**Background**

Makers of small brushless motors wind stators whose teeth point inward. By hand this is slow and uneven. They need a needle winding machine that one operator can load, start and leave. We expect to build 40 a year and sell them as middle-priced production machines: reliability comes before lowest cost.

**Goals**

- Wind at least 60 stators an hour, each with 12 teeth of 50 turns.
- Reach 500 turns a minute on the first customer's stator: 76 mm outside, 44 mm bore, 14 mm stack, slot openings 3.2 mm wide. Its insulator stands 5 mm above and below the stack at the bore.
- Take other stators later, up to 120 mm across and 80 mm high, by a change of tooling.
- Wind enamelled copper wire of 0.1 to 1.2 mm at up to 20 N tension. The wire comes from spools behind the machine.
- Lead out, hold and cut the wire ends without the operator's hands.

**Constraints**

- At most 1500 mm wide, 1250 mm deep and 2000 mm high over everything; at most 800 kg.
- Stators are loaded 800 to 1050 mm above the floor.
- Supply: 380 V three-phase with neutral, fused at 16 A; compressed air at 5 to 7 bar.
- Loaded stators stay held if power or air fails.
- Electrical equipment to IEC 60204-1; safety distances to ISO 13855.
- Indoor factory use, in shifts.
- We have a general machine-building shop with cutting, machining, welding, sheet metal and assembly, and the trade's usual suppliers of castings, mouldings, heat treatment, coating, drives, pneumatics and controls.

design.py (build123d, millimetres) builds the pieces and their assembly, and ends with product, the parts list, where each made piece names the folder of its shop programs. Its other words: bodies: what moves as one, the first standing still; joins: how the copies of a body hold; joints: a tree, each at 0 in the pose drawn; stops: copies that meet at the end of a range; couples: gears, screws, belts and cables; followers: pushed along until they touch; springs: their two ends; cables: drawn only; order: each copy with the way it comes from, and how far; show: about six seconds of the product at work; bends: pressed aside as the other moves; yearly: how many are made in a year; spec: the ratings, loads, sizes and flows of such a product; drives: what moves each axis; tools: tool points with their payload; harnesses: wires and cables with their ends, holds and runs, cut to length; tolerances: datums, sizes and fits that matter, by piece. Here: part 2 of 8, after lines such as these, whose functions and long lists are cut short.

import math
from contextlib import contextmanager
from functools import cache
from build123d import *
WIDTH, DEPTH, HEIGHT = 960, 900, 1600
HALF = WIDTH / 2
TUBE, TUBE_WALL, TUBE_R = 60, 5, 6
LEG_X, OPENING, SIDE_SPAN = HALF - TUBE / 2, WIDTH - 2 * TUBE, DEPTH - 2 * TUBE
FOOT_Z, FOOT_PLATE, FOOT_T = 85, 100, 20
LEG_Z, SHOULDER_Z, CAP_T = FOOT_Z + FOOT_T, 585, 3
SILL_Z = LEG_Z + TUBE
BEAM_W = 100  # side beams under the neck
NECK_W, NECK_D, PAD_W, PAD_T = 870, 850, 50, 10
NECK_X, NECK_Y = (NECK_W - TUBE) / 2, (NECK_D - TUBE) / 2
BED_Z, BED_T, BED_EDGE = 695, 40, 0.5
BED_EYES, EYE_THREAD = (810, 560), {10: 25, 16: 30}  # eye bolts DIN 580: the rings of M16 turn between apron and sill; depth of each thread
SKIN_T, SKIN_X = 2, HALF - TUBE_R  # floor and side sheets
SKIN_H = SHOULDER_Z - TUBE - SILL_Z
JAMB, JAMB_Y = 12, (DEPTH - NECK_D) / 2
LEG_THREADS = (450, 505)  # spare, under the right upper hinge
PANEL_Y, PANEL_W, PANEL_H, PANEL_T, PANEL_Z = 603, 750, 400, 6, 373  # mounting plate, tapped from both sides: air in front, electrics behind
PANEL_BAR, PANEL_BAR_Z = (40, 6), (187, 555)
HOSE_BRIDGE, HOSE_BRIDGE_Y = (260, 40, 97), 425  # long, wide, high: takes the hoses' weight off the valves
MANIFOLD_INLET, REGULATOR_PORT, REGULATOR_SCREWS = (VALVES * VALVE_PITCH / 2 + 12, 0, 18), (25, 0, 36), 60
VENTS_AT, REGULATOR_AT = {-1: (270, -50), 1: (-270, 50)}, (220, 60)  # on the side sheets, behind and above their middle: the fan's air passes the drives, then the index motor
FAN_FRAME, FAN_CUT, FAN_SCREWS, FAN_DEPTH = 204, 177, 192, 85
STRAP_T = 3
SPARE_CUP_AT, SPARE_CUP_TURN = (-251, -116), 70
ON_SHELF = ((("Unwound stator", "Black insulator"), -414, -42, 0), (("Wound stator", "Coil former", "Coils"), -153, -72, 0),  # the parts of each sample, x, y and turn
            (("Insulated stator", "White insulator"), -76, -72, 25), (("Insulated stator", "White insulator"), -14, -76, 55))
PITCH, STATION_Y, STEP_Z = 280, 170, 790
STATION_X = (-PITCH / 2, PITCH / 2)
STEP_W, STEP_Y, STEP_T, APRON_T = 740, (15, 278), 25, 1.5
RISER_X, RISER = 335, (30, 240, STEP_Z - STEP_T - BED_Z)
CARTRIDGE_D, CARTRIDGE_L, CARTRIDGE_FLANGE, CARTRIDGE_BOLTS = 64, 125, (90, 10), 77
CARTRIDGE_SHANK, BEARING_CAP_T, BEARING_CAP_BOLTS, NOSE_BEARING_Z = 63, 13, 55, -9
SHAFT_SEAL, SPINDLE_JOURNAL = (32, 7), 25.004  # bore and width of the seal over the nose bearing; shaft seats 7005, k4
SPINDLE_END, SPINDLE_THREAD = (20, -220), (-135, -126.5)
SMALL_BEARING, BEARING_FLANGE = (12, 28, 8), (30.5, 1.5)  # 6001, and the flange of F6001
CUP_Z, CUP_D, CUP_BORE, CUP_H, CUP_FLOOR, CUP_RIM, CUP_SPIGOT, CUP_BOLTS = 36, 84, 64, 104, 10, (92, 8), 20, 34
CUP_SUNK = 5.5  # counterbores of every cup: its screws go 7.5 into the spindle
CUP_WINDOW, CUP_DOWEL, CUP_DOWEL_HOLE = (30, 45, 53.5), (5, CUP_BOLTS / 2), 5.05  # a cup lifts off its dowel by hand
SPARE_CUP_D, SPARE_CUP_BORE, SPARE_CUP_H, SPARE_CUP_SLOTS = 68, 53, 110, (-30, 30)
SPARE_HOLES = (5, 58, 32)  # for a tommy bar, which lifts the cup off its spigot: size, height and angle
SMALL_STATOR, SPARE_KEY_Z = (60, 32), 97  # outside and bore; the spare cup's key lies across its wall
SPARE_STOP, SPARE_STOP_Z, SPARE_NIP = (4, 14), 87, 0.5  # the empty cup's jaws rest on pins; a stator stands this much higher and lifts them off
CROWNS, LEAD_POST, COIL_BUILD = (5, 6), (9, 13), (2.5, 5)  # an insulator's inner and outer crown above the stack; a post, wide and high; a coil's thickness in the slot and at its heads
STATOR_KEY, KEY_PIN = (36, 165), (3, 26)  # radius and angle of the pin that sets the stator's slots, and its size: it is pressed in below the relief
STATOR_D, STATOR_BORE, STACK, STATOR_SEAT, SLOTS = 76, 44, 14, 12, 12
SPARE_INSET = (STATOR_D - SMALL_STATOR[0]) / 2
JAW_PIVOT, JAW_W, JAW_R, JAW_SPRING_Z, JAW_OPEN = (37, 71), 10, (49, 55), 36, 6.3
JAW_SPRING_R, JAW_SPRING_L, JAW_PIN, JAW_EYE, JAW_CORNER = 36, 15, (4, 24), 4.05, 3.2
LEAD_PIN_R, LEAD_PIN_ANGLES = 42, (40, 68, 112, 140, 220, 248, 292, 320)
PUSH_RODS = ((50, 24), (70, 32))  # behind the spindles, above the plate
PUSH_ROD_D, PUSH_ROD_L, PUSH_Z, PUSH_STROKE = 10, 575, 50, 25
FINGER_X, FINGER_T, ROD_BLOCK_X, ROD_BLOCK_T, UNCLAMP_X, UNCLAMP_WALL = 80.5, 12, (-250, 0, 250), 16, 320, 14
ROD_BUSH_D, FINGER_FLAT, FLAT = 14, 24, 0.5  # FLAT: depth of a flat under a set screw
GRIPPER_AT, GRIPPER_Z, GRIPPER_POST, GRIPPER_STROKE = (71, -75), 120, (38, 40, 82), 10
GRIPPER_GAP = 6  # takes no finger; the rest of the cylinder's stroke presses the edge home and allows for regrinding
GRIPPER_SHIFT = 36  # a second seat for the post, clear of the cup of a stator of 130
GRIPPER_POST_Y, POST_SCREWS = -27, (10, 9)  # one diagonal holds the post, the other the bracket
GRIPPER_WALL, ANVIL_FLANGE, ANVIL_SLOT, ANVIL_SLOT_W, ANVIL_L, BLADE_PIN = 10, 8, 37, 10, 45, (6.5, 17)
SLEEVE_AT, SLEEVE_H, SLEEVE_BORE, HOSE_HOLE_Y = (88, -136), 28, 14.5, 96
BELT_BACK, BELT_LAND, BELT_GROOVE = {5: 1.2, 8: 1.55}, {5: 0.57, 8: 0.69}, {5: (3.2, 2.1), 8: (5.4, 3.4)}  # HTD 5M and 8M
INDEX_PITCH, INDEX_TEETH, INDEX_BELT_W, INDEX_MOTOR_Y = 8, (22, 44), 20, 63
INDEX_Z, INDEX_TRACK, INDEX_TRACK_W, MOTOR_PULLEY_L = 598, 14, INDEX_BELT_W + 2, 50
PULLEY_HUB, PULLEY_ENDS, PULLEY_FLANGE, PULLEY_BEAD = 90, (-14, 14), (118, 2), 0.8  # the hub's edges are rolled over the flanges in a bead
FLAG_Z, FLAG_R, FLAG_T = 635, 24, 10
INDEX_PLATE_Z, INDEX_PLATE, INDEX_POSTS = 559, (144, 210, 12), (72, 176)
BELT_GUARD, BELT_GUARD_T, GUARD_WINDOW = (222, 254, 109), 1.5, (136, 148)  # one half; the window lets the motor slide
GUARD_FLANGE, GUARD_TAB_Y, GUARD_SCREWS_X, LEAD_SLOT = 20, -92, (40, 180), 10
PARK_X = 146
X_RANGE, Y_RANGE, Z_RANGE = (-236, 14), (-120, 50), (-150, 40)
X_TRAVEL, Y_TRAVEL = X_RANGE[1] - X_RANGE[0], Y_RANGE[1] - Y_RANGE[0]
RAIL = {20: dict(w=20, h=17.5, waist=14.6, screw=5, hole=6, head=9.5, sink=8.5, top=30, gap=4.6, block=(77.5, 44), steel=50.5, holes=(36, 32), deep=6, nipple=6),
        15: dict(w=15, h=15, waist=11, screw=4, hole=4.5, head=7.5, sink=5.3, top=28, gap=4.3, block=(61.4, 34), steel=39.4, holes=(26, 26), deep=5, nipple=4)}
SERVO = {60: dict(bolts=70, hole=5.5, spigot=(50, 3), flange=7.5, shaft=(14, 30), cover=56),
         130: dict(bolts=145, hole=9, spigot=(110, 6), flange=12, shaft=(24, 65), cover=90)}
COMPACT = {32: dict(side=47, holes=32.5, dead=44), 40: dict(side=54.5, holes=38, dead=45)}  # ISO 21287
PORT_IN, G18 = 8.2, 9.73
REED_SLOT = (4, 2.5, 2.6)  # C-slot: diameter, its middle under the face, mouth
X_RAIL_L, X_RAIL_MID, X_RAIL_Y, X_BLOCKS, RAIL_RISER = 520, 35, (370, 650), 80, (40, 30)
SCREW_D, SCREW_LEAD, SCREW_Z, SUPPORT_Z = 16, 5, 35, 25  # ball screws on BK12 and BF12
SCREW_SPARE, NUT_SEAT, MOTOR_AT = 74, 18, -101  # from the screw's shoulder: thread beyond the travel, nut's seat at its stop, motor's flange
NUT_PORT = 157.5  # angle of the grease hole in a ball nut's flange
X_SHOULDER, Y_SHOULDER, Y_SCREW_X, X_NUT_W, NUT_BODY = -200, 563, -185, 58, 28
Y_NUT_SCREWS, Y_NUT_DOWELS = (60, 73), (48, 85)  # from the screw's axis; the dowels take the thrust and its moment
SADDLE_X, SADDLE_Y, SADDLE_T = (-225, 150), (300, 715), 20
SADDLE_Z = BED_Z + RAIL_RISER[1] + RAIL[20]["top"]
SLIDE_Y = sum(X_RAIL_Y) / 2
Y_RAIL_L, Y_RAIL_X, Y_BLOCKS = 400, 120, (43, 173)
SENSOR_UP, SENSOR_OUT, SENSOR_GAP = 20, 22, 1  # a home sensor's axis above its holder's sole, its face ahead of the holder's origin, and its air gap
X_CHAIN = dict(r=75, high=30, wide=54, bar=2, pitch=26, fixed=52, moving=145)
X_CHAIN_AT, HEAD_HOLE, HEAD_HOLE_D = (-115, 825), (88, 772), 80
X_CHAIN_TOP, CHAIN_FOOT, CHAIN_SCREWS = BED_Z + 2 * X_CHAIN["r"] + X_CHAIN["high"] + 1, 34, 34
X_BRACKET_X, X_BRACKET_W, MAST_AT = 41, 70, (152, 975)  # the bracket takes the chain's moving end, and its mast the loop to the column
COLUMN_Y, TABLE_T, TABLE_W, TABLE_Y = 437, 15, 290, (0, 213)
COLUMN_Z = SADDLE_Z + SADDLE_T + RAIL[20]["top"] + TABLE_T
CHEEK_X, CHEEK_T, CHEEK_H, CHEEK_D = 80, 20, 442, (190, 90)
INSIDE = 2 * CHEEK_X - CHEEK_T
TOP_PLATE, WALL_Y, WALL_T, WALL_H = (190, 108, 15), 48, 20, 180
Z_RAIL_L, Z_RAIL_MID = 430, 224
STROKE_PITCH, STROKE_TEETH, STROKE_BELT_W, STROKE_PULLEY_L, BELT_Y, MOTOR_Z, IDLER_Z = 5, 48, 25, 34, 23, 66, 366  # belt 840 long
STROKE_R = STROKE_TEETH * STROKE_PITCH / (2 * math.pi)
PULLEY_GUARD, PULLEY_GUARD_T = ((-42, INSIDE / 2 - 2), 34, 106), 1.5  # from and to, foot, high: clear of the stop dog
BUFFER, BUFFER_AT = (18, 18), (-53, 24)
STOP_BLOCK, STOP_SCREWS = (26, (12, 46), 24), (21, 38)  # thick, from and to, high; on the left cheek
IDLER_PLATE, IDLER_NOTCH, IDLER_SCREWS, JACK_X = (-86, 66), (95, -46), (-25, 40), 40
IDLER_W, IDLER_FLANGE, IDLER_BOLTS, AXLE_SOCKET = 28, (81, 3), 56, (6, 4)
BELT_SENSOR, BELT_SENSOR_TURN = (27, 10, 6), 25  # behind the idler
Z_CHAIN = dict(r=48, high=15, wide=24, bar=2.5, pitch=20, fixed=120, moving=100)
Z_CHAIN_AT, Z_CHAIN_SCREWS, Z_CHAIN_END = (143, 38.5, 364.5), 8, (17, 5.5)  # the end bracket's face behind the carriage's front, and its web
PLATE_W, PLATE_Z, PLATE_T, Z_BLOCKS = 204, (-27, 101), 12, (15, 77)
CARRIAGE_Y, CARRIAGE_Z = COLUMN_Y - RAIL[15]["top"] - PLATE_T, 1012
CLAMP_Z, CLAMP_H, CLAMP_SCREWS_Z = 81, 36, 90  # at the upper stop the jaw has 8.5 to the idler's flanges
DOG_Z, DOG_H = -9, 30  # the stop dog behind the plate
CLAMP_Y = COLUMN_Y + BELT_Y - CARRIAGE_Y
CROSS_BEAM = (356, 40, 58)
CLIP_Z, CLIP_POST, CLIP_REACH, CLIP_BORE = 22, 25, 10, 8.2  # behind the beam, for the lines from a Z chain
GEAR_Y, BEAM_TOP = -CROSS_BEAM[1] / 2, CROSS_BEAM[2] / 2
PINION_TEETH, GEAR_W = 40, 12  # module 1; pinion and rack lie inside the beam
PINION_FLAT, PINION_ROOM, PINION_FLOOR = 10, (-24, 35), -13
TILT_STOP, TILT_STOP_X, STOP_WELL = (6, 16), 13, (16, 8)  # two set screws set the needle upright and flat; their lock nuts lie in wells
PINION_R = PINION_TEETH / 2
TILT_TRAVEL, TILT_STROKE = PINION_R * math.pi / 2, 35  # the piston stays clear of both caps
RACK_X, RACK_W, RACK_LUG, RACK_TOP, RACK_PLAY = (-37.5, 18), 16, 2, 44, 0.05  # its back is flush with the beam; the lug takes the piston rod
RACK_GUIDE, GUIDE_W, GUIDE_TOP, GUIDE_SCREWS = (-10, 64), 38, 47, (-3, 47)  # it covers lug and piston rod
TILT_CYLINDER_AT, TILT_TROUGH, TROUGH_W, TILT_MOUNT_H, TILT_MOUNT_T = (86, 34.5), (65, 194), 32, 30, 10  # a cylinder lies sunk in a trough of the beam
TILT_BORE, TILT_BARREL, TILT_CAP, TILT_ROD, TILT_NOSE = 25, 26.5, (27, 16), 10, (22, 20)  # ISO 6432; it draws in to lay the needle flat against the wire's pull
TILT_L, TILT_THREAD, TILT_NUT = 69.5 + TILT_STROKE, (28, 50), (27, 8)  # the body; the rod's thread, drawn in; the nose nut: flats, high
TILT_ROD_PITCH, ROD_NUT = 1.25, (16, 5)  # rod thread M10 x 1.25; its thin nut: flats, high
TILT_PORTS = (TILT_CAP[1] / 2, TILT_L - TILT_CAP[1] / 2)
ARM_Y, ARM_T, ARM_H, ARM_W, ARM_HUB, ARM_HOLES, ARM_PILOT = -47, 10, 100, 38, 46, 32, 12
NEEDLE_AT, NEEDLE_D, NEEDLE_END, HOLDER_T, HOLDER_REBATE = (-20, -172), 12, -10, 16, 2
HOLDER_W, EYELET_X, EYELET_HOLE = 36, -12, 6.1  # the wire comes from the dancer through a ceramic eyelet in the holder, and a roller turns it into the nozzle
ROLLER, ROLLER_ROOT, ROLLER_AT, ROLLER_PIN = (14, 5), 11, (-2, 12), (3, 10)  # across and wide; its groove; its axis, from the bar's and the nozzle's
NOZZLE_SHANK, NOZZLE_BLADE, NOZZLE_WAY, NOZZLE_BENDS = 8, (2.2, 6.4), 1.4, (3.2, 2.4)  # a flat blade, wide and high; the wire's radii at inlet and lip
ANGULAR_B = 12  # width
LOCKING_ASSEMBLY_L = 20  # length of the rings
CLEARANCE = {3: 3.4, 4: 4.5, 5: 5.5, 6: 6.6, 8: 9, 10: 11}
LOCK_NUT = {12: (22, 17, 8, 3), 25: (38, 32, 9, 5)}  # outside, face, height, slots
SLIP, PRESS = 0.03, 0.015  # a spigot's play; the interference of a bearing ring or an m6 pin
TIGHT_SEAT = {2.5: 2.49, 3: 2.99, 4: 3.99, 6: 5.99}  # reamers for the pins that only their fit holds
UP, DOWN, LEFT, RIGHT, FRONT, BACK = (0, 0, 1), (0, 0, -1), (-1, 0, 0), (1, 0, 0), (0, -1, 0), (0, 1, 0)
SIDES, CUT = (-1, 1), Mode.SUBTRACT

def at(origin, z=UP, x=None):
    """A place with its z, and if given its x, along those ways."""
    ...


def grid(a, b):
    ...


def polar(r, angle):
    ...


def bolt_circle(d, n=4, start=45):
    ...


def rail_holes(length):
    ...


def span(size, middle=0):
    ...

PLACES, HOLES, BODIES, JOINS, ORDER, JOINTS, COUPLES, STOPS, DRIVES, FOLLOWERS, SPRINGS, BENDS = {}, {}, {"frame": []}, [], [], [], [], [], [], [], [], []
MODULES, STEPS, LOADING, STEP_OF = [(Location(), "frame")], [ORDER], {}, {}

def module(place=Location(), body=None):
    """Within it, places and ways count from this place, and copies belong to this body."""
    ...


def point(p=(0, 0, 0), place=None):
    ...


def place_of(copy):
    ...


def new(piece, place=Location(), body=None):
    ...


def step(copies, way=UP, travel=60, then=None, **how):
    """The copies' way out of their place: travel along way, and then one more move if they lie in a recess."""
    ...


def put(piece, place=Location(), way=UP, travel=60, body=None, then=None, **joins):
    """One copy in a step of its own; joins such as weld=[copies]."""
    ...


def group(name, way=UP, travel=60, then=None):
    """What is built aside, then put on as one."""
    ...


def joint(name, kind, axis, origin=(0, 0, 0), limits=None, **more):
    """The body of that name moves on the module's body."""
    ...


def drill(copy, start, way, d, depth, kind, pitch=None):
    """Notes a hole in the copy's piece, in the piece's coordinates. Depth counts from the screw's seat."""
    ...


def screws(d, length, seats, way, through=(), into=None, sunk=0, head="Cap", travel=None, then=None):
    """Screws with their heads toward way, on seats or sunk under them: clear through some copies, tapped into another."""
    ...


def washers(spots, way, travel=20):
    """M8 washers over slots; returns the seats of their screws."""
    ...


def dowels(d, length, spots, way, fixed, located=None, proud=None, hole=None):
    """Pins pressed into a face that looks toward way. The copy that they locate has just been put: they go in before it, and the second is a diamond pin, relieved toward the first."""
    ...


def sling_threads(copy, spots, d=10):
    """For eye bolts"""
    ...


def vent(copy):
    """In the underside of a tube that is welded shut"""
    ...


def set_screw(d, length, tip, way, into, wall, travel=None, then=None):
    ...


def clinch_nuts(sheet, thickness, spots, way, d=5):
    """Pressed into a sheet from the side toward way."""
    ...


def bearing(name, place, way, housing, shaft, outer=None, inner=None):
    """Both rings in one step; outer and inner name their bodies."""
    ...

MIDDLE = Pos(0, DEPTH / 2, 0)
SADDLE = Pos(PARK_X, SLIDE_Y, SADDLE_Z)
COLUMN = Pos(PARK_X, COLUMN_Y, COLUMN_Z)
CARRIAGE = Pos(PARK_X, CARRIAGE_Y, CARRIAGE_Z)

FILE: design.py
def lay_base():
    legs, rails = {}, {}
    with module(MIDDLE):
        for k, (i, j) in enumerate(((1, 1), (-1, 1), (-1, -1), (1, -1))):
            x, y = i * LEG_X, j * (DEPTH - TUBE) / 2
            legs[i, j] = put("Right leg" if i != j else "Left leg", Pos(x, y, LEG_Z) * Rot(0, 0, 90 + 90 * j), weld=list(rails.values())[-1:])
            drill(put("Foot plate", Pos(x, y, FOOT_Z) * Rot(0, 0, 90 * k), DOWN, 30, weld=[legs[i, j]]), (x, y, FOOT_Z), UP, 16, FOOT_T, "tap")
            put("Leg cap", Pos(x, y, SHOULDER_Z - CAP_T), weld=[legs[i, j]])
            piece, place = ("Bottom side rail", at((x, 0, LEG_Z + TUBE / 2), UP, BACK)) if k % 2 else ("Bottom cross rail", at((0, y, LEG_Z + TUBE / 2), UP, (-j, 0, 0)))
            rails[k] = put(piece, place, weld=[legs[i, j]] + [legs[1, 1]] * (k == 3))
            vent(rails[k])
        for z in LEG_THREADS:
            drill(legs[1, -1], (LEG_X + 5, -DEPTH / 2, z), BACK, 5, TUBE_WALL + 1, "tap")
        floor = put("Floor sheet", Pos(0, 0, SILL_Z), travel=450, weld=list(rails.values()))
        put("Hose bridge", Pos(0, HOSE_BRIDGE_Y - DEPTH / 2, SILL_Z + SKIN_T), weld=[floor])
        beams, necks, pads, cross_pads = [], {}, {}, []
        for s, rail, piece in ((-1, rails[1], "Left side sheet"), (1, rails[3], "Right side sheet")):
            with group(piece.lower(), (s, 0, 0)), module(Pos(s * (SKIN_X - SKIN_T / 2), 0, SILL_Z + SKIN_H / 2)):
                sheet = put(piece, weld=[rail, legs[s, 1], legs[s, -1]])
                clinch_nuts(sheet, SKIN_T, [(-s * SKIN_T / 2, VENTS_AT[s][0] + u, VENTS_AT[s][1] + v) for u, v in grid(FAN_SCREWS, FAN_SCREWS)], (-s, 0, 0), 4)
                if s > 0:
                    clinch_nuts(sheet, SKIN_T, [(-SKIN_T / 2, y, REGULATOR_AT[1]) for y in span(REGULATOR_SCREWS, REGULATOR_AT[0])], LEFT)
            beams.append(put("Side beam", at((s * (HALF - BEAM_W / 2), 0, SHOULDER_Z - TUBE / 2), UP, BACK), travel=80, weld=[legs[s, 1], legs[s, -1]]))
            vent(beams[-1])
            necks[s] = put("Right neck tube" if s > 0 else "Left neck tube", at((s * NECK_X, 0, SHOULDER_Z + TUBE / 2), UP, (0, s, 0)), weld=beams[-1:])
        for z, holders in zip(PANEL_BAR_Z, ([floor], beams)):
            put("Panel bar", Pos(0, PANEL_Y - DEPTH / 2, z), BACK, weld=holders)
        for s in SIDES:
            cross = put("Neck cross tube", at((0, s * NECK_Y, SHOULDER_Z + TUBE / 2), UP, (-s, 0, 0)), travel=80, weld=list(necks.values()))
            cross_pads.append(put("Cross pad", Pos(0, s * NECK_Y, SHOULDER_Z + TUBE), weld=[cross]))
            with module(Rot(0, 0, 90 + 90 * s) * Pos(0, JAMB_Y + (JAMB - DEPTH) / 2, SILL_Z)):
                put("Door sill", way=FRONT, weld=[rails[1 - s]])
                for k in SIDES:
                    put("Door jamb", Pos(k * (OPENING - JAMB) / 2, 0, 0), FRONT, weld=[legs[-s * k, s]])
        for s in SIDES:
            pads[s] = put("Side pad", Pos(s * NECK_X, 0, SHOULDER_Z + TUBE), weld=[necks[s], *cross_pads])
        for k, (x, y) in enumerate(grid(2 * LEG_X, DEPTH - TUBE)):
            with group(f"foot {k + 1}", DOWN):
                put("Levelling foot", Pos(x, y, 0))
                put("Foot nut", Pos(x, y, 35), travel=105)
        bed = put("Bed", Pos(0, -DEPTH / 2, BED_Z))
        sling_threads(bed, [(x, y, BED_Z) for x, y in grid(*BED_EYES)], 16)
        for s in SIDES:
            spots = [(s * NECK_X, y, BED_Z) for y in (-350, -100, 150, 350)]
            screws(10, 40, spots, UP, [bed], pads[s], sunk=12)
            for spot in spots:
                drill(necks[s], spot, DOWN, CLEARANCE[10], BED_T + PAD_T + TUBE_WALL + 1, "clear")


def lay_rail(piece, size, length, place, seat, blocks, body):
    """A profile rail, screwed down, and its blocks, which slide on from the end."""
    r = RAIL[size]
    with module(place):
        put(piece + " rail")
        screws(r["screw"], 20, [(x, 0, r["h"] - r["sink"]) for x in rail_holes(length)], UP, into=seat)
        for s, x in zip(SIDES, blocks):
            with module(Pos(x, 0, 0) * Rot(0, 0, 90 - 90 * s), body):
                put(piece + " block", way=(s, 0, 0), travel=length / 2 - x + r["block"][0] / 2 + 2)
                put(f"Grease nipple M{r['nipple']}", at(nipple_port(size), RIGHT, BACK), RIGHT, 8)


def nipple_port(size):
    """In the end cap of a rail's block."""
    return RAIL[size]["block"][0] / 2, 0, RAIL[size]["top"] - 6.5


def lay_home_sensor(base, face, looks, up, out=SENSOR_OUT, travel=40):
    """An inductive sensor whose face lies there and looks that way, in a holder that stands on a copy toward up."""
    with module(at(face, Vector(up).cross(Vector(looks)), -Vector(up)) * Pos(SENSOR_UP, out, 0)):
        with group(f"home sensor {len(PLACES.get('Home sensor', [])) + 1}", LEFT, travel):
            holder = put("Sensor holder")
            drill(holder, (-SENSOR_UP, 2, 0), BACK, 8, 20, "tap", 1)  # sensor M8
            put("Home sensor", at((-SENSOR_UP, -out, 0), BACK), FRONT)
            put("Sensor nut", at((-SENSOR_UP, 2, 0), FRONT, UP), FRONT, 30)
        screws(4, 30, [(-SENSOR_UP - 8, 12, s * 10) for s in SIDES], LEFT, [holder], base, sunk=4.5, travel=travel)


def lay_screw_drive(letter, place, base, travel, nut_at, body, sense):
    """Servo, coupling, ball screw and supports along z of place; returns the nut's bracket."""
    with module(place):
        rotor, far = joint(f"{letter.lower()} screw", "hinge", UP), travel + SCREW_SPARE + 4
        bracket = put("Drive bracket", way=BACK)
        dowels(6, 16, [(s * 26, -SCREW_Z, -62) for s in SIDES], BACK, base, bracket)
        screws(6, 16, [(s * 26, -SUPPORT_Z, -78) for s in SIDES], BACK, [bracket], base, sunk=5)
        shim = put("Support pad", Pos(0, 0, far), BACK)
        with group(f"{letter} ball screw", BACK):
            screw, nut = step([new(f"{letter} ball screw", body=rotor), new(f"{letter} ball nut", Pos(0, 0, nut_at), body)])
            carrier = put(f"{letter} nut bracket", Pos(0, 0, nut_at), travel=far - nut_at + 20, body=body)
            with module(body=body):
                screws(5, 20, [(x, y, nut_at - 10) for x, y in bolt_circle(38)], DOWN, into=carrier)
                put("Angled grease nipple", at((*polar(24, NUT_PORT), nut_at - 5), (*polar(1, NUT_PORT), 0), DOWN), (*polar(1, NUT_PORT), 0), 8)
            near_buffer, far_buffer = put("Screw buffer", Pos(0, 0, -2), DOWN, 80), put("Screw buffer", Pos(0, 0, far - 20))
            fixed, _ = step([new("Fixed support"), new("Fixed support rings", body=rotor)], DOWN, 70)
            put("Lock nut M12", Pos(0, 0, -42), DOWN, body=rotor)
            free, ring = step([new("Free support", Pos(0, 0, far)), new("Free support bearing", Pos(0, 0, far), rotor)])
            coupling = put("Bellows coupling", Pos(0, 0, -85), DOWN, body=rotor, clamp=[screw])
            JOINS.extend([[ring, screw, "press"], [near_buffer, fixed, "glue"], [far_buffer, free, "glue"]])
        screws(6, 55, [(x, 10, z - 14.5) for x, z in grid(46, 13)], BACK, [bracket], base)
        screws(6, 55, [(s * 23, 10, far) for s in SIDES], BACK, [shim], base)
        motor = step([new("Slide motor", Pos(0, 0, MOTOR_AT)), new("Slide motor shaft", Pos(0, 0, MOTOR_AT), rotor)], DOWN, 34)
        screws(5, 16, [(x, y, MOTOR_AT - SERVO[60]["flange"]) for x, y in bolt_circle(SERVO[60]["bolts"])], DOWN, into=bracket, travel=115)
    JOINS.append([coupling, motor[1], "clamp"])
    COUPLES.append({"follows": rotor, "drive": body, "ratio": -sense * 360 / SCREW_LEAD, "between": [screw, nut], "unit": True})
    STOPS.extend({"joint": body, "at": sense * (NUT_SEAT + run - nut_at), "between": [nut, buffer]} for run, buffer in ((0, near_buffer), (travel, far_buffer)))
    DRIVES.append({"joint": body, "by": motor, "rated": 1430, "peak": 4290, "speed": 250, "brake": False})  # 1.27 and 3.8 N m at 3000 rpm, 90 %
    return carrier


def lay_slides():
    slide = joint("x axis", "slide", RIGHT, SADDLE.position, X_RANGE)
    for y in X_RAIL_Y:
        riser = put("Rail riser", Pos(X_RAIL_MID, y, BED_Z))
        if y == X_RAIL_Y[0]:  # the front rail is the datum; the rear one is set parallel to it
            dowels(8, 24, [(X_RAIL_MID + s * 150, y, BED_Z) for s in SIDES], UP, "Bed-1", riser)
        screws(8, 35, [(X_RAIL_MID + x, y, BED_Z + RAIL_RISER[1]) for x in (-210, -90, 90, 210)], UP, [riser], "Bed-1", sunk=9)
        lay_rail("X", 20, X_RAIL_L, Pos(X_RAIL_MID, y, BED_Z + RAIL_RISER[1]), riser, span(2 * X_BLOCKS, PARK_X - X_RAIL_MID), slide)
    nut_at = NUT_SEAT - X_RANGE[0]
    carrier = lay_screw_drive("X", at((X_SHOULDER, SLIDE_Y, BED_Z + SCREW_Z), RIGHT, BACK), "Bed-1", X_TRAVEL, nut_at, slide, 1)
    lay_home_sensor("Bed-1", (X_SHOULDER + nut_at + 36, SLIDE_Y - X_NUT_W / 2 - SENSOR_GAP, BED_Z + SENSOR_UP), BACK, UP)  # sees the nut's bracket 8 before the right stop
    with module(SADDLE, slide):
        saddle = put("Saddle")
        screws(5, 16, [(x + u, y + v, SADDLE_T) for x, y in grid(2 * X_BLOCKS, X_RAIL_Y[1] - X_RAIL_Y[0]) for u, v in grid(*RAIL[20]["holes"])], UP, [saddle], sunk=9)
        screws(6, 25, [(X_SHOULDER + nut_at + 15 - PARK_X + u, v, SADDLE_T) for u, v in grid(16, 44)], UP, [saddle], carrier, sunk=7)
        sling_threads(saddle, [(sum(SADDLE_X) / 2, s * 95, SADDLE_T) for s in SIDES])
        dowels(6, 16, [(-Y_RAIL_X - RAIL[20]["w"] / 2 - 3, y, SADDLE_T) for y in (-120, 120)], UP, saddle, proud=4)  # the left rail is pushed against these
        lay_home_sensor(saddle, (RAIL[20]["block"][1] / 2 + SENSOR_GAP - Y_RAIL_X, 167, SADDLE_T + SENSOR_UP), LEFT, UP, 8)  # sees the rear block 8 before the rear stop
        slide = joint("y axis", "slide", BACK, limits=Y_RANGE)
        for s in SIDES:
            lay_rail("Y", 20, Y_RAIL_L, at((s * Y_RAIL_X, 0, SADDLE_T), UP, BACK), saddle, [COLUMN_Y + y - SLIDE_Y for y in Y_BLOCKS], slide)
    lay_x_chain(saddle)
    with module(COLUMN, slide):
        lay_column()
    nut_at = NUT_SEAT + Y_RANGE[1]
    with module(SADDLE, "x axis"):
        carrier = lay_screw_drive("Y", at((Y_SCREW_X, Y_SHOULDER - SLIDE_Y, SADDLE_T + SCREW_Z), FRONT, RIGHT), saddle, Y_TRAVEL, nut_at, slide, -1)
    with module(place_of(carrier), slide):
        screws(6, 20, [(x, 25, 15) for x in Y_NUT_SCREWS], BACK, [carrier], "Table-1", sunk=7)
        for x in Y_NUT_DOWELS:  # reamed through both and driven in once the nut runs free
            put("Dowel 8x24", at((x, -2, 15), BACK), BACK, 30, press=[carrier, "Table-1"])
            drill(carrier, (x, 25, 15), FRONT, 8, 15, "ream")
            drill("Table-1", (x, 10, 15), FRONT, 8, TABLE_T, "ream")


def lay_x_chain(saddle):
    """From its foot on the bed to a bracket behind the saddle."""
    x, y = X_CHAIN_AT
    spots = [Vector(x + X_CHAIN["moving"] - 12, y + s * CHAIN_SCREWS / 2, X_CHAIN_TOP) for s in SIDES]
    with module(body="x axis"):
        with group("X chain bracket", BACK, 20):
            bracket = put("X chain bracket", Pos(X_BRACKET_X, SADDLE_Y[1], SADDLE_Z))
            clinch_nuts(bracket, STRAP_T, [spot + (0, 0, STRAP_T) for spot in spots], UP)
        screws(5, 12, [(X_BRACKET_X + s * 24, SADDLE_Y[1] + STRAP_T, SADDLE_Z + 8) for s in SIDES], BACK, [bracket], saddle)
        chain, foot = step([new("X chain", at((x, y, (BED_Z + 1 + X_CHAIN_TOP) / 2), DOWN, RIGHT)), new("X chain foot", Pos(x + X_CHAIN["fixed"], y, BED_Z), "frame")], BACK, 110)
        screws(5, 8, [spot - (0, 0, X_CHAIN["bar"]) for spot in spots], DOWN, [chain], head="Button", travel=35)
    screws(5, 12, [(x + X_CHAIN["fixed"] + CHAIN_FOOT - 9, spot.Y, BED_Z + 3) for spot in spots], UP, [foot], "Bed-1", head="Button", travel=35)


def lay_big_servo(name, rotor, plate):
    motor = step([new(name), new(name + " shaft", body=rotor)], DOWN, 70)
    screws(8, 25, [(x, y, -SERVO[130]["flange"]) for x, y in bolt_circle(SERVO[130]["bolts"])], DOWN, into=plate, travel=30)
    return motor


def lay_column():
    slide = joint("z axis", "slide", UP, limits=Z_RANGE)
    rotor, idler = (joint(name, "hinge", FRONT, (0, BELT_Y, z)) for name, z in (("stroke pulley", MOTOR_Z), ("idler", IDLER_Z)))
    wall_y, outer = WALL_Y + WALL_T / 2, CHEEK_X + CHEEK_T / 2
    with group("column"):
        table = put("Table")
        wall = put("Motor wall", Pos(0, WALL_Y, 0))
        cheeks = {}
        for s, piece in zip(SIDES, ("Left cheek", "Right cheek")):
            cheek = cheeks[s] = put(piece, Pos(s * CHEEK_X, 0, 0), travel=WALL_H + 10)
            dowels(8, 20, [(s * CHEEK_X, y, 0) for y in (50, 145)], UP, table, cheek)
            screws(8, 25, [(s * CHEEK_X, y, -TABLE_T) for y in (25, 100, 170)], DOWN, [table], cheek, sunk=9)
            screws(8, 25, [(s * outer, wall_y, MOTOR_Z + z) for z in (-35, 35, 95)], (s, 0, 0), [cheek], wall, sunk=9)
            lay_rail("Z", 15, Z_RAIL_L, at((s * CHEEK_X, 0, Z_RAIL_MID), FRONT, UP), cheek, [CARRIAGE_Z + z - COLUMN_Z - Z_RAIL_MID for z in Z_BLOCKS], slide)
        seats = [CARRIAGE_Z - COLUMN_Z + DOG_Z + end + s * (DOG_H / 2 + BUFFER[1]) for end, s in zip(Z_RANGE, SIDES)]
        stop = put("Stop block", Pos(-INSIDE / 2, 0, seats[1]), RIGHT, 20)
        screws(8, 35, [(-outer, y, seats[1] + STOP_BLOCK[2] / 2) for y in STOP_SCREWS], LEFT, [cheeks[-1]], stop)
        for end, z, way, base in zip(Z_RANGE, seats, (UP, DOWN), (table, stop)):
            STOPS.append({"joint": slide, "at": end, "between": ["Stop dog-1", put("Stroke buffer", at((*BUFFER_AT, z), way), way, 20, glue=[base])]})
        with module(at((0, WALL_Y + WALL_T, MOTOR_Z), FRONT, RIGHT)):
            motor = lay_big_servo("Stroke motor", rotor, wall)
        with module(at((0, BELT_Y, MOTOR_Z), FRONT, RIGHT), rotor):
            pulley = put("Stroke pulley", travel=80)
            set_screw(5, 6, (0, 15, -21), BACK, pulley, 8)
        with group("idler", UP, 170), module(at((0, BELT_Y, IDLER_Z), FRONT, RIGHT)):
            wheel = put("Idler pulley", body=idler)
            bearing("Bearing 6001", Pos(0, 0, -IDLER_W / 2), DOWN, wheel, None, outer=idler)
            put("Idler spacer")
            bearing("Bearing 6001", Pos(0, 0, IDLER_W / 2 - SMALL_BEARING[2]), UP, wheel, None, outer=idler)
            for s in SIDES:
                with module(at((0, 0, s * IDLER_W / 2), (0, 0, s), RIGHT), idler):  # the flanges guide the belt and shut the outer rings in
                    screws(3, 10, [(x, y, IDLER_FLANGE[1]) for x, y in bolt_circle(IDLER_BOLTS, 6, 15)], UP, [put("Idler flange")], wheel, head="Sunk")
            put("Idler axle", Pos(0, 0, IDLER_W / 2), travel=90)
            put("Idler collar", Pos(0, 0, BELT_Y - WALL_Y), DOWN)
            with group("idler plate", DOWN), module(Pos(0, 0, BELT_Y - WALL_Y)):
                plate = put("Idler plate")
                with module(Pos(0, IDLER_BOLTS / 2, 0) * Rot(0, 0, BELT_SENSOR_TURN)):  # it counts the flange's screws, which stand still if the belt breaks
                    screws(3, 10, [(12, 0, BELT_SENSOR[2])], UP, [put("Belt sensor")], plate, head="Sunk")
            put("Lock nut M12", Pos(0, 0, BELT_Y - WALL_Y - WALL_T - 8), DOWN)
        for s in SIDES:
            screws(8, 35, washers([(s * outer, wall_y, IDLER_Z + z) for z in IDLER_SCREWS], (s, 0, 0)), (s, 0, 0), into=plate)
        step([new("Jack nut", Pos(s * JACK_X, wall_y, IDLER_Z + IDLER_PLATE[1])) for s in SIDES])
        top = put("Top plate", Pos(0, 0, CHEEK_H))
        sling_threads(top, [(0, 75, CHEEK_H + TOP_PLATE[2])])
        for s, cheek in cheeks.items():
            screws(8, 25, [(s * CHEEK_X, y, CHEEK_H + TOP_PLATE[2]) for y in (25, 75)], UP, [top], cheek, sunk=9)
        screws(8, 45, [(s * JACK_X, wall_y, CHEEK_H + TOP_PLATE[2]) for s in SIDES], UP, [top], plate)
        belt, = step([new("Stroke belt", at((0, BELT_Y, MOTOR_Z), FRONT, UP))], in_place="wound")  # endless: it is slipped over the pulleys from the front with the idler let down
        guard = put("Pulley guard", way=FRONT)
        screws(5, 12, [(PULLEY_GUARD[0][1] - 14, y, PULLEY_GUARD_T) for y in (10, PULLEY_GUARD[1] - 8)], UP, [guard], table, travel=PULLEY_GUARD[2] + 15, then=(0, -60, 0))
        lay_home_sensor(cheeks[-1], (-outer - SENSOR_UP, -SENSOR_OUT, IDLER_Z - 50), FRONT, LEFT)  # sees the left chain tab 11 below the upper stop
        x, y, z = Z_CHAIN_AT
        rear, low = y + Z_CHAIN["r"] + Z_CHAIN["high"] / 2, z - Z_CHAIN["fixed"] + 10
        for s, cheek in cheeks.items():
            angle = put("Chain angle", at((s * outer, rear, low), (0, 0, s), (s, 0, 0)), (s, 0, 0))
            screws(5, 12, [(s * (outer + STRAP_T), rear + v, low) for v in (15, 28)], (s, 0, 0), [angle], cheek)
            chain = put("Z chain", at((s * x, y, z), FRONT, DOWN), (s, 0, 0))
            screws(3, 6, [(s * x + u, rear - Z_CHAIN["bar"], low) for u in span(Z_CHAIN_SCREWS)], FRONT, [chain], angle, head="Button", travel=22)
    for s in SIDES:
        screws(5, 12, [(s * Y_RAIL_X + v, y + u, 0) for y in Y_BLOCKS for u, v in grid(*RAIL[20]["holes"])], UP, [table], sunk=8)
    COUPLES.append({"follows": rotor, "drive": slide, "ratio": math.degrees(1 / STROKE_R), "between": [pulley, "Belt clamp-1"], "belt": belt})
    COUPLES.append({"follows": idler, "drive": rotor, "between": [wheel, pulley], "belt": belt})
    DRIVES.append({"joint": slide, "by": motor, "rated": 365, "peak": 1100, "speed": 2000, "brake": True})


def lay_carriage():
    front = -CROSS_BEAM[1]
    with module(CARRIAGE, "z axis"):
        with module(Pos(0, 0, CLAMP_Z)):
            with group("carriage plate", FRONT, 100):
                plate = put("Carriage plate", Pos(0, 0, -CLAMP_Z))
                clamp = put("Belt clamp", way=BACK)
                screws(5, 16, [(x, 0, CLAMP_SCREWS_Z - CLAMP_Z) for x in (3, 19, 49)], FRONT, [plate], clamp, sunk=6)
                with module(Pos(BUFFER_AT[0], 0, DOG_Z - CLAMP_Z)):
                    screws(6, 16, [(0, 0, z) for z in span(DOG_H - 14)], FRONT, [plate], put("Stop dog", way=BACK), sunk=6.5)
            screws(4, 12, [(s * CHEEK_X + u, 0, z + v - CLAMP_Z) for s in SIDES for z in Z_BLOCKS for u, v in grid(*RAIL[15]["holes"])], FRONT, [plate], sunk=4.5)
            jaw = put("Belt jaw", Pos(STROKE_R - BELT_LAND[STROKE_PITCH], CLAMP_Y, 0), LEFT, 20)
            screws(4, 20, [(STROKE_R - BELT_LAND[STROKE_PITCH] - 7, CLAMP_Y + v, z) for v, z in grid(36, 20)], LEFT, [jaw], clamp)
        for s in SIDES:
            tab = put("Chain tab", at((s * PLATE_W / 2, 0, 78), (0, 0, s), (s, 0, 0)), FRONT)
            screws(4, 8, [(s * (PLATE_W / 2 + 2), PLATE_T / 2 - 1, 78 + z) for z in (-5, 5)], (s, 0, 0), [tab], plate)
            end = put("Z chain end", Pos(s * Z_CHAIN_AT[0], Z_CHAIN_END[0], 78), DOWN, 45)
            screws(3, 6, [(s * Z_CHAIN_AT[0] + u, Z_CHAIN_END[0] - 2, 78) for u in span(Z_CHAIN_SCREWS)], FRONT, [tab], end, head="Button")
        with group("cross beam", FRONT):
            beam = put("Cross beam")
            for n, x in enumerate(STATION_X, 1):
                with module(Pos(x, 0, 0)):
                    lay_tilt(n, beam)
            for s in SIDES:
                with module(at((s * (Z_CHAIN_AT[0] - CLIP_REACH), 0, CLIP_Z), BACK, (s, 0, 0))):
                    put("Standoff")
                    drill(beam, (0, 0, 0), DOWN, 4, 7.5, "tap")
                    put("Cable clip", Pos(0, 0, CLIP_POST))
                    screws(4, 6, [(0, 0, CLIP_POST + 2)], UP, head="Button")
        dowels(6, 16, [(s * CHEEK_X, 0, 0) for s in SIDES], FRONT, plate, beam)
        screws(5, 45, [(x, front, z) for x, z in grid(2 * CHEEK_X, 36)], FRONT, [beam], plate, sunk=5.5)


def lay_tilt(n, beam):
    """One needle on its shaft. The left rack lies above its pinion, the right one below."""
    tilt, front = joint(f"tilt {n}", "hinge", BACK), -CROSS_BEAM[1]
    with module(at((0, GEAR_Y, 0), FRONT, RIGHT) * Rot(0, 0, 180 * (n - 1))):
        pinion = put("Pinion", way=BACK, body=tilt)
        with group(f"tilt shaft {n}"):
            shaft = put("Tilt shaft", body=tilt)
            bearing("Bearing F6001", at((0, 0, -GEAR_Y), DOWN), DOWN, beam, None, inner=tilt)
            put("Pinion spacer", Pos(0, 0, GEAR_W / 2), DOWN, body=tilt)
            put("Pinion key", Pos(0, 3.5, 0), BACK, body=tilt)
        put("Pinion spacer", Pos(0, 0, GEAR_Y + SMALL_BEARING[2]), DOWN, body=tilt)
        bearing("Bearing F6001", Pos(0, 0, GEAR_Y), DOWN, beam, None, inner=tilt)
        put("Lock nut M12", Pos(0, 0, GEAR_Y - 8), DOWN, body=tilt)
    with module(Pos(0, GEAR_Y, 0) * Rot(0, 180 * (n - 1), 0)):
        slide, (x, z) = joint(f"rack {n}", "slide", RIGHT, (0, 0, PINION_R), (0, TILT_TRAVEL)), TILT_CYLINDER_AT
        for u, end in zip(span(2 * TILT_STOP_X), (0, TILT_TRAVEL)):
            drill(beam, (u, 0, STOP_WELL[1] - BEAM_TOP), DOWN, *STOP_WELL, "counterbore")
            STOPS.append({"joint": slide, "at": end, "between": [pinion, set_screw(*TILT_STOP, (u, 0, -PINION_FLAT), DOWN, beam, BEAM_TOP - STOP_WELL[1] - PINION_FLAT, 25)]})
            put("Stop nut", at((u, 0, STOP_WELL[1] - BEAM_TOP), DOWN), DOWN, 15)
        with group(f"tilt cylinder {n}"):
            mount, place, out = put("Cylinder mount", Pos(x, 0, z)), at((x, 0, z), LEFT, FRONT), span(TILT_TRAVEL, TILT_STROKE / 2)
            cylinder = step([new("Tilt cylinder", place), new("Tilt cylinder rod", place * Pos(0, 0, out[1]), slide)], RIGHT, 90)
            put("Nose nut", at((x - TILT_MOUNT_T, 0, z), LEFT, FRONT), LEFT, 80)
            put("Rod nut", at((RACK_X[1], 0, z), RIGHT, BACK), LEFT, body=slide)
            rack = put("Rack", way=LEFT, body=slide)
            drill(mount, (x, 0, z), LEFT, TILT_NOSE[0] + 0.2, TILT_MOUNT_T, "clear")  # the cylinder is turned until its ports point right, and locked by its nut
            drill(rack, (RACK_X[1], 0, z), LEFT, TILT_ROD, RACK_X[1] - RACK_LUG, "tap", TILT_ROD_PITCH)  # rod end M10 x 1.25
            for end in span(TILT_TRAVEL, TILT_L / 2):
                switch, = step([new("Band switch", place * Pos(0, 0, -end))], in_place="tied")  # its band is wrapped round the barrel and screwed tight
                JOINS.append([switch, cylinder[0], "clamp"])
        screws(4, 40, [(x - TILT_MOUNT_T / 2, s * 15.5, z + TILT_MOUNT_H / 2) for s in SIDES], UP, [mount], beam)
        for port, aside in zip(TILT_PORTS, (0.3, -0.15)):
            put("Small speed control", at((x + port, 0, z + TILT_CAP[0] / 2), UP, (-1, aside, 0)), travel=15)
        screws(4, 25, [(u, s * 13.5, GUIDE_TOP) for u in GUIDE_SCREWS for s in SIDES], UP, [put("Rack guide")], beam)
    with module(body=tilt):
        arm = put("Needle arm", Pos(0, ARM_Y, 0), FRONT)
        drill(shaft, (0, ARM_Y - ARM_T, 0), BACK, 5, 11, "tap")  # for a puller
        dowels(4, 10, [(-20, ARM_Y, 0)], FRONT, shaft, arm, proud=4.5)
        screws(5, 10, [(u, ARM_Y - ARM_T, v) for u, v in grid(ARM_HOLES, ARM_HOLES)], FRONT, [arm], shaft, sunk=5.5)
        with module(Pos(*NEEDLE_AT, 0)):
            holder = put("Needle holder", Pos(0, 0, ARM_H))
            screws(5, 25, [(s * 9, ARM_Y - ARM_T / 2 - NEEDLE_AT[1], ARM_H + HOLDER_T) for s in SIDES], UP, [holder], arm, head="Button")
            bar = put("Needle bar", way=DOWN, travel=25)
            set_screw(5, 6, (0, FLAT - NEEDLE_D / 2, ARM_H + HOLDER_T / 2), FRONT, holder, 9)
            put("Nozzle", at((-NEEDLE_AT[0], 0, 0), RIGHT, UP), RIGHT, 20)
            set_screw(5, 6, (0, 0, FLAT - NOZZLE_SHANK / 2), DOWN, bar, FLAT - NOZZLE_SHANK / 2 - NEEDLE_END)
            with module(at((ROLLER_AT[0], 0, ROLLER_AT[1]), BACK, RIGHT)):
                put("Needle roller", way=LEFT, travel=20, body=joint(f"needle roller {n}", "hinge", UP))
                put("Roller pin", Pos(0, 0, -ROLLER_PIN[1] / 2), DOWN, 20, glue=[bar])  # with retaining compound
            put("Eyelet", Pos(EYELET_X, 0, ARM_H + HOLDER_T), travel=20, glue=[holder])
            drill(holder, (EYELET_X, 0, ARM_H + HOLDER_T), DOWN, EYELET_HOLE, HOLDER_T, "clear")
    COUPLES.append({"follows": tilt, "drive": slide, "ratio": math.degrees(1 / PINION_R), "between": [pinion, rack]})
    air_drive(slide, cylinder, (), 247, 110)


def air_drive(slide, cylinder, ends, newtons, speed):
    """A cylinder at 6 bar, whose piston stops on its caps at those ends."""
    STOPS.extend({"joint": slide, "at": end, "between": cylinder[::-1]} for end in ends)
    DRIVES.append({"joint": slide, "by": cylinder, "rated": newtons, "peak": newtons, "speed": speed, "brake": False})


def lay_stations():
    risers = []
    for s in SIDES:
        with module(Pos(s * RISER_X, sum(STEP_Y) / 2, BED_Z)):
            risers.append(put("Station riser"))
            dowels(8, 24, [(0, k * 60, 0) for k in SIDES], UP, "Bed-1", risers[-1])
    with module(Pos(0, STATION_Y, STEP_Z)):
        plate = put("Station plate")
        for s, riser in zip(SIDES, risers):
            dowels(8, 24, [(s * RISER_X, 10, -STEP_T)], UP, riser, plate)
        sling_threads(plate, [(s * 285, sum(STEP_Y) / 2 - STATION_Y, 0) for s in SIDES])
        for s, riser in zip(SIDES, risers):
            screws(10, 100, [(s * RISER_X, y, 0) for y in (-115, -20, 75)], UP, [plate, riser], "Bed-1", sunk=11)
        for n, x in enumerate(STATION_X, 1):
            with module(Pos(x, 0, 0)):
                lay_spindle(n, plate)
        lay_index_drive()
        lay_unclamp(plate)
        for n, x in enumerate(STATION_X, 1):
            with module(Pos(x, 0, 0)):
                put("Hose sleeve", Pos(*SLEEVE_AT, 0), snap=[plate])
                lay_gripper(n, plate)
        apron = put("Apron", way=FRONT, travel=280)
        for s in SIDES:
            screws(5, 12, [(s * STEP_W / 2, y, -STEP_T / 2) for y in (-90, 50)], (s, 0, 0), [apron], plate, head="Button")

def lay_spindle(n, plate):
    index = joint(f"index {n}", "hinge", UP)
    with group(f"spindle {n}", UP, 230):
        cartridge = put("Cartridge")
        _, ring = bearing("Bearing 7005", Pos(0, 0, NOSE_BEARING_Z - ANGULAR_B), UP, None, None, inner=index)
        put("Shaft seal", Pos(0, 0, -SHAFT_SEAL[1]), press=[cartridge])
        spindle = put("Spindle", travel=230, body=index, press=[ring])
        put("Spindle spacer", Pos(0, 0, ANGULAR_B - CARTRIDGE_L), DOWN, 215, body=index)
        bearing("Bearing 7005", at((0, 0, ANGULAR_B - CARTRIDGE_L), DOWN), DOWN, None, spindle, inner=index)  # back to back; the outer rings slide in against their shoulders
        put("Lock nut M25", Pos(0, 0, -CARTRIDGE_L - LOCK_NUT[25][2]), DOWN, 105, body=index)
        with module(Pos(0, 0, -CARTRIDGE_L - BEARING_CAP_T)):
            screws(4, 20, [(x, y, 0) for x, y in bolt_circle(BEARING_CAP_BOLTS, 3, 90)], DOWN, [put("Bearing cap", way=DOWN, travel=105)], cartridge)
    screws(5, 16, [(x, y, 0) for x, y in bolt_circle(CARTRIDGE_BOLTS)], UP, [cartridge], plate, sunk=5.5)
    with module(Pos(0, 0, FLAG_Z - STEP_Z) * Rot(0, 0, 180 * (n - 1))):
        lay_home_sensor("Bed-1", (-FLAG_R - SENSOR_GAP, 0, 0), RIGHT, DOWN, travel=120)  # at home the jaws face the fingers; flags that don't come together show a belt that has jumped
        with module(body=index):
            set_screw(5, 6, (0, (SLIP - SPINDLE_END[0]) / 2, 0), FRONT, put("Index flag", way=DOWN, travel=100), 8, then=(0, 0, -100))
    with module(Pos(0, 0, INDEX_Z - STEP_Z + SIDES[n - 1] * INDEX_TRACK), index):
        with group(f"spindle pulley {n}", DOWN, 100):
            pulley = put("Spindle pulley")
            for s in SIDES:
                JOINS.append([pulley, put("Pulley flange", at((0, 0, s * INDEX_TRACK_W / 2), (0, 0, s), RIGHT), (0, 0, s)), "stake"])
        put("Locking assembly", at((0, 0, PULLEY_ENDS[0] + LOCKING_ASSEMBLY_L), DOWN), DOWN, clamp=[spindle, pulley])  # keyless: both cups are set to one angle
    with module(Pos(0, 0, CUP_Z), index):
        cup = put("Cup")
        dowels(CUP_DOWEL[0], 12, [(0, CUP_DOWEL[1], 0)], UP, spindle, cup, hole=CUP_DOWEL_HOLE)
        screws(5, 12, [(x, y, CUP_FLOOR) for x, y in bolt_circle(CUP_BOLTS)], UP, [cup], spindle, sunk=CUP_SUNK)
        for angle in LEAD_PIN_ANGLES:
            put("Lead pin", Pos(*polar(LEAD_PIN_R, angle), CUP_H - 5.5), press=[cup])
            drill(cup, (*polar(LEAD_PIN_R, angle), CUP_H), DOWN, TIGHT_SEAT[3], 6.2, "ream")
        dowels(*KEY_PIN, [(*polar(*STATOR_KEY), CUP_H - STATOR_SEAT)], UP, cup, proud=STATOR_SEAT + 1)  # it stands over the rim: the notch finds it before the stator enters
        lay_jaws(n, cup, [put("Stator", Pos(0, 0, CUP_H - STATOR_SEAT))] * 2)


def lay_jaws(n, cup, stops, inset=0):
    """Two sprung jaws and what each closes on; a smaller cup takes the same ones, set in."""
    for k, side in enumerate(("right", "left")):
        with module(Rot(0, 0, 180 * k) * Pos(-inset, 0, 0)):
            pivot = (JAW_PIVOT[0], 0, JAW_PIVOT[1])
            hinge = joint(f"{side} jaw {n}", "hinge", BACK, pivot, (0, JAW_OPEN))
            spring = put("Jaw spring", at((JAW_SPRING_R, 0, JAW_SPRING_Z), RIGHT), RIGHT)
            jaw = put("Jaw", Pos(pivot), RIGHT, body=hinge)
            put("Jaw pin", at(Vector(pivot) + (0, -JAW_PIN[1] / 2, 0), BACK), BACK, press=[cup])
            SPRINGS.append({"copy": spring, "from": [MODULES[-1][1], point((JAW_SPRING_R, 0, JAW_SPRING_Z))], "to": [hinge, point((JAW_SPRING_R + JAW_SPRING_L, 0, JAW_SPRING_Z))]})
            STOPS.append({"joint": hinge, "at": 0, "between": [jaw, stops[k]]})


def lay_spare_cup():
    """The tooling for the stator of 60, empty. For it the fingers are set in on their flats."""
    with group("spare cup"), module(Pos(*SPARE_CUP_AT, BED_Z) * Rot(0, 0, SPARE_CUP_TURN)):
        cup, out = put("Spare cup", rests=["Shelf-1"]), (*polar(1, STATOR_KEY[1]), 0)
        put("Dowel 3x6", at((*polar(SPARE_CUP_D / 2 - 6.5, STATOR_KEY[1]), SPARE_KEY_Z), out), out, 10, press=[cup])
        pins = [put("Dowel {}x{}".format(*SPARE_STOP), at((s * (JAW_R[0] - SPARE_INSET), 0, SPARE_STOP_Z), (-s, 0, 0)), (s, 0, 0), 15, press=[cup]) for s in SIDES[::-1]]
        for (d, z, angle), kind in (((TIGHT_SEAT[SPARE_STOP[0]], SPARE_STOP_Z, 0), "ream"), (SPARE_HOLES, "clear")):
            for s in SIDES:
                drill(cup, (*polar(s * SPARE_CUP_D / 2, angle), z), (*polar(-s, angle), 0), d, SPARE_CUP_D / 4, kind)
        lay_jaws(3, cup, pins, SPARE_INSET)


def lay_samples():
    """Stators as they come and as they leave; each stands on the lower crown of its insulator."""
    for parts, x, y, turn in ON_SHELF:
        _, insulator, *_ = step([new(piece, Pos(x, y, BED_Z + CROWNS[1]) * Rot(0, 0, turn)) for piece in parts])
        JOINS.append([insulator, "Shelf-1", "rests"])


def lay_index_drive():
    with module(Pos(0, INDEX_MOTOR_Y, INDEX_PLATE_Z - STEP_Z)):
        rotor, up = joint("index motor", "hinge", UP), INDEX_Z - INDEX_PLATE_Z
        posts = [put("Motor post", Pos(x, y, INDEX_PLATE[2]), DOWN, 160) for x, y in grid(*INDEX_POSTS)]
        with group("index motor", DOWN, 80):
            plate = put("Index motor plate")
            motor = lay_big_servo("Index motor", rotor, plate)
            with module(Pos(0, 0, up), rotor):
                pulley = put("Motor pulley")
                set_screw(5, 6, (0, 15, 0), BACK, pulley, 9, 15)
        for post, (x, y) in zip(posts, grid(*INDEX_POSTS)):
            drill("Bed-1", (x, y, BED_Z - BED_T - INDEX_PLATE_Z), UP, 10, 19, "tap")
            screws(8, 30, washers([(x, y, 0)], DOWN, 130), DOWN, into=post, travel=120)
        for n, x in enumerate(STATION_X, 1):
            step([new("Index belt", at((0, 0, up + math.copysign(INDEX_TRACK, x)), UP, (x, -INDEX_MOTOR_Y, 0)))], in_place="wound")  # endless: it is slipped over the pulleys with the motor slid forward
    COUPLES.append({"follows": rotor, "drive": "index 1", "between": [pulley, "Spindle pulley-1"], "belt": "Index belt-1"})
    COUPLES.append({"follows": "index 2", "drive": rotor, "between": ["Spindle pulley-2", pulley], "belt": "Index belt-2"})
    DRIVES.append({"joint": "index 1", "by": motor, "rated": 28, "peak": 84, "speed": 6000, "brake": False})  # 14.3 and 43 N m at 2000 rpm, 22:44


def lay_belt_guards():
    """Two halves under the bed, which come off past the motor and its cables."""
    long, wide, _ = BELT_GUARD
    with module(Pos(0, STATION_Y + INDEX_MOTOR_Y, BED_Z - BED_T)):
        for s, piece in zip(SIDES, ("Left belt guard", "Right belt guard")):
            spots = [(long + GUARD_FLANGE - 7, GUARD_TAB_Y), *[(x, wide / 2 + GUARD_FLANGE - 7) for x in GUARD_SCREWS_X]]
            guard = put(piece, way=DOWN, travel=85, then=(s * 110, 0, -15))
            screws(5, 12, [(s * x, y, -BELT_GUARD_T) for x, y in spots], DOWN, [guard], "Bed-1", travel=135, then=(s * 60, 0, 0))


def lay_unclamp(plate):
    """Two rods behind the cups. Each is pushed from its own end, and its fingers open the jaws on that side."""
    slides = [joint(name, "slide", (-s, 0, 0), (0, y, z), (0, PUSH_STROKE)) for name, s, (y, z) in zip(("left unclamp", "right unclamp"), SIDES, PUSH_RODS)]
    with group("push rods", UP, 15):
        rods = [new("Push rod", at((s * (UNCLAMP_X - 7), y, z), (-s, 0, 0), UP), slide) for s, (y, z), slide in zip(SIDES, PUSH_RODS, slides)]
        blocks = {}

        def rod_block(x):
            blocks[x] = put("Rod block", Pos(x, 0, 0))
            for y, z in PUSH_RODS:
                put("Rod bush", at((x - ROD_BLOCK_T / 2, y, z), RIGHT), RIGHT, press=[blocks[x]])

        rod_block(0)
        for s, rod in zip(SIDES, rods):
            step([rod], (s, 0, 0), 300)
        for n, (out, x) in enumerate(zip(SIDES, STATION_X), 1):
            for s in (-out, out):
                with module(Pos(x + s * (FINGER_X + FINGER_T / 2), 0, 0), slides[s > 0]):
                    finger, (y, z) = put("Finger", way=(out, 0, 0), travel=300), PUSH_RODS[s > 0]
                    set_screw(5, 6, (0, y, z + PUSH_ROD_D / 2 - FLAT), UP, finger, 10, 32)
                    drill(finger, (0, y, z + PUSH_ROD_D / 2 - FLAT + 10), UP, CLEARANCE[5], 20, "clear")
                    pusher, = screws(6, 10, [(-s * FINGER_T / 2, 0, PUSH_Z)], (-s, 0, 0), into=finger)
                FOLLOWERS.append({"joint": f"{'right' if s > 0 else 'left'} jaw {n}", "between": [f"Jaw-{2 * n - (s > 0)}", pusher], "toward": -1})
            with group(f"rod block {n}", (out, 0, 0), 100):
                rod_block(ROD_BLOCK_X[1 + out])
    for x, copy in blocks.items():
        screws(6, 50, [(x, y, 46) for y in (34, 86)], UP, [copy], plate, sunk=7)
    for s, (y, z), slide, side in zip(SIDES, PUSH_RODS, slides, ("Left", "Right")):
        with group(f"{side.lower()} unclamp cylinder", (s, 0, 0), 40), module(at((s * UNCLAMP_X, y, z), (-s, 0, 0), (0, -s, 0))):
            wall = put(f"{side} cylinder wall")
            cylinder = lay_compact("Unclamp cylinder", 32, PUSH_STROKE, 0, slide, Location(), ((0, -1, -3), (0, -1, -1.5)))
            screws(6, 16, [(u, v, UNCLAMP_WALL) for u, v in grid(*[COMPACT[32]["holes"]] * 2)], UP, [wall], sunk=7)
        screws(6, 30, [(s * (UNCLAMP_X - UNCLAMP_WALL / 2), y + v, 20) for v in (-32, 32)], UP, [wall], plate)
        air_drive(slide, cylinder, (0, PUSH_STROKE), 480, 200)


def lay_compact(piece, size, stroke, out, slide, turn, outlets):
    """A compact cylinder with its front face on z = 0, speed controls in its ports and a switch for each end of its travel; a rod that is out stands at its forward end."""
    with module(turn):
        cylinder = step([new(piece), new(piece + " rod", Pos(0, 0, out), slide)], DOWN)
        for z, outlet in zip((PORT_IN, COMPACT[size]["dead"] + stroke - PORT_IN), outlets):
            put("Speed control", at((COMPACT[size]["side"] / 2, 0, -z), RIGHT, outlet), RIGHT, 20)
    for s, z in zip(SIDES, (stroke - (out or stroke), stroke)):
        put("Reed switch", Pos(s * 7, COMPACT[size]["side"] / 2 - REED_SLOT[1], -COMPACT[size]["dead"] / 2 - z), DOWN, stroke + 40, clamp=cylinder[:1])
    return cylinder


def lay_gripper(n, plate):
    with module(Pos(*GRIPPER_AT, 0)):
        slide = joint(f"gripper {n}", "slide", BACK, (0, 0, GRIPPER_Z), (-GRIPPER_GAP, 0))
        post, (u, v) = put("Gripper post", Pos(0, GRIPPER_POST_Y, 0)), POST_SCREWS
        screws(6, 35, [(s * u, GRIPPER_POST_Y + s * v, GRIPPER_POST[2]) for s in SIDES], UP, [post], plate, sunk=GRIPPER_POST[2] - 24)
        for s in SIDES:
            drill(plate, (GRIPPER_SHIFT + s * u, GRIPPER_POST_Y + s * v, 0), DOWN, 6, 13, "tap")
        with module(at((0, 0, GRIPPER_Z), BACK, LEFT)):
            bracket = put("Gripper bracket", way=BACK)
            screws(6, 16, [(s * u, GRIPPER_POST[2] + GRIPPER_WALL - GRIPPER_Z, GRIPPER_POST_Y + s * v) for s in SIDES], BACK, [bracket], post, sunk=6.5)
            with group(f"gripper cylinder {n}", DOWN, 110):
                cylinder = lay_compact("Gripper cylinder", 40, GRIPPER_STROKE, GRIPPER_GAP, slide, Rot(0, 0, 180), (BACK, BACK))
                blade = put("Blade", Pos(0, 0, 7 + GRIPPER_GAP), body=slide)
                with module(Pos(0, 0, 7 + GRIPPER_GAP), slide):
                    grip, jaw = lay_grip_jaw(n, blade)
            anvil = put("Anvil", Pos(0, 0, GRIPPER_WALL), travel=ANVIL_SLOT + 1)
            screws(6, 30, [(u, v, GRIPPER_WALL + ANVIL_FLANGE) for u, v in grid(*[COMPACT[40]["holes"]] * 2)], UP, [anvil, bracket])
            put("Blade pin", at((0, BLADE_PIN[0], GRIPPER_WALL + BLADE_PIN[1]), BACK), BACK, 25, press=[anvil])
    air_drive(slide, cylinder, [-GRIPPER_GAP], 750, 200)
    STOPS.append({"joint": slide, "at": 0, "between": [blade, anvil]})
    FOLLOWERS.append({"joint": grip, "between": [jaw, anvil], "toward": 1})
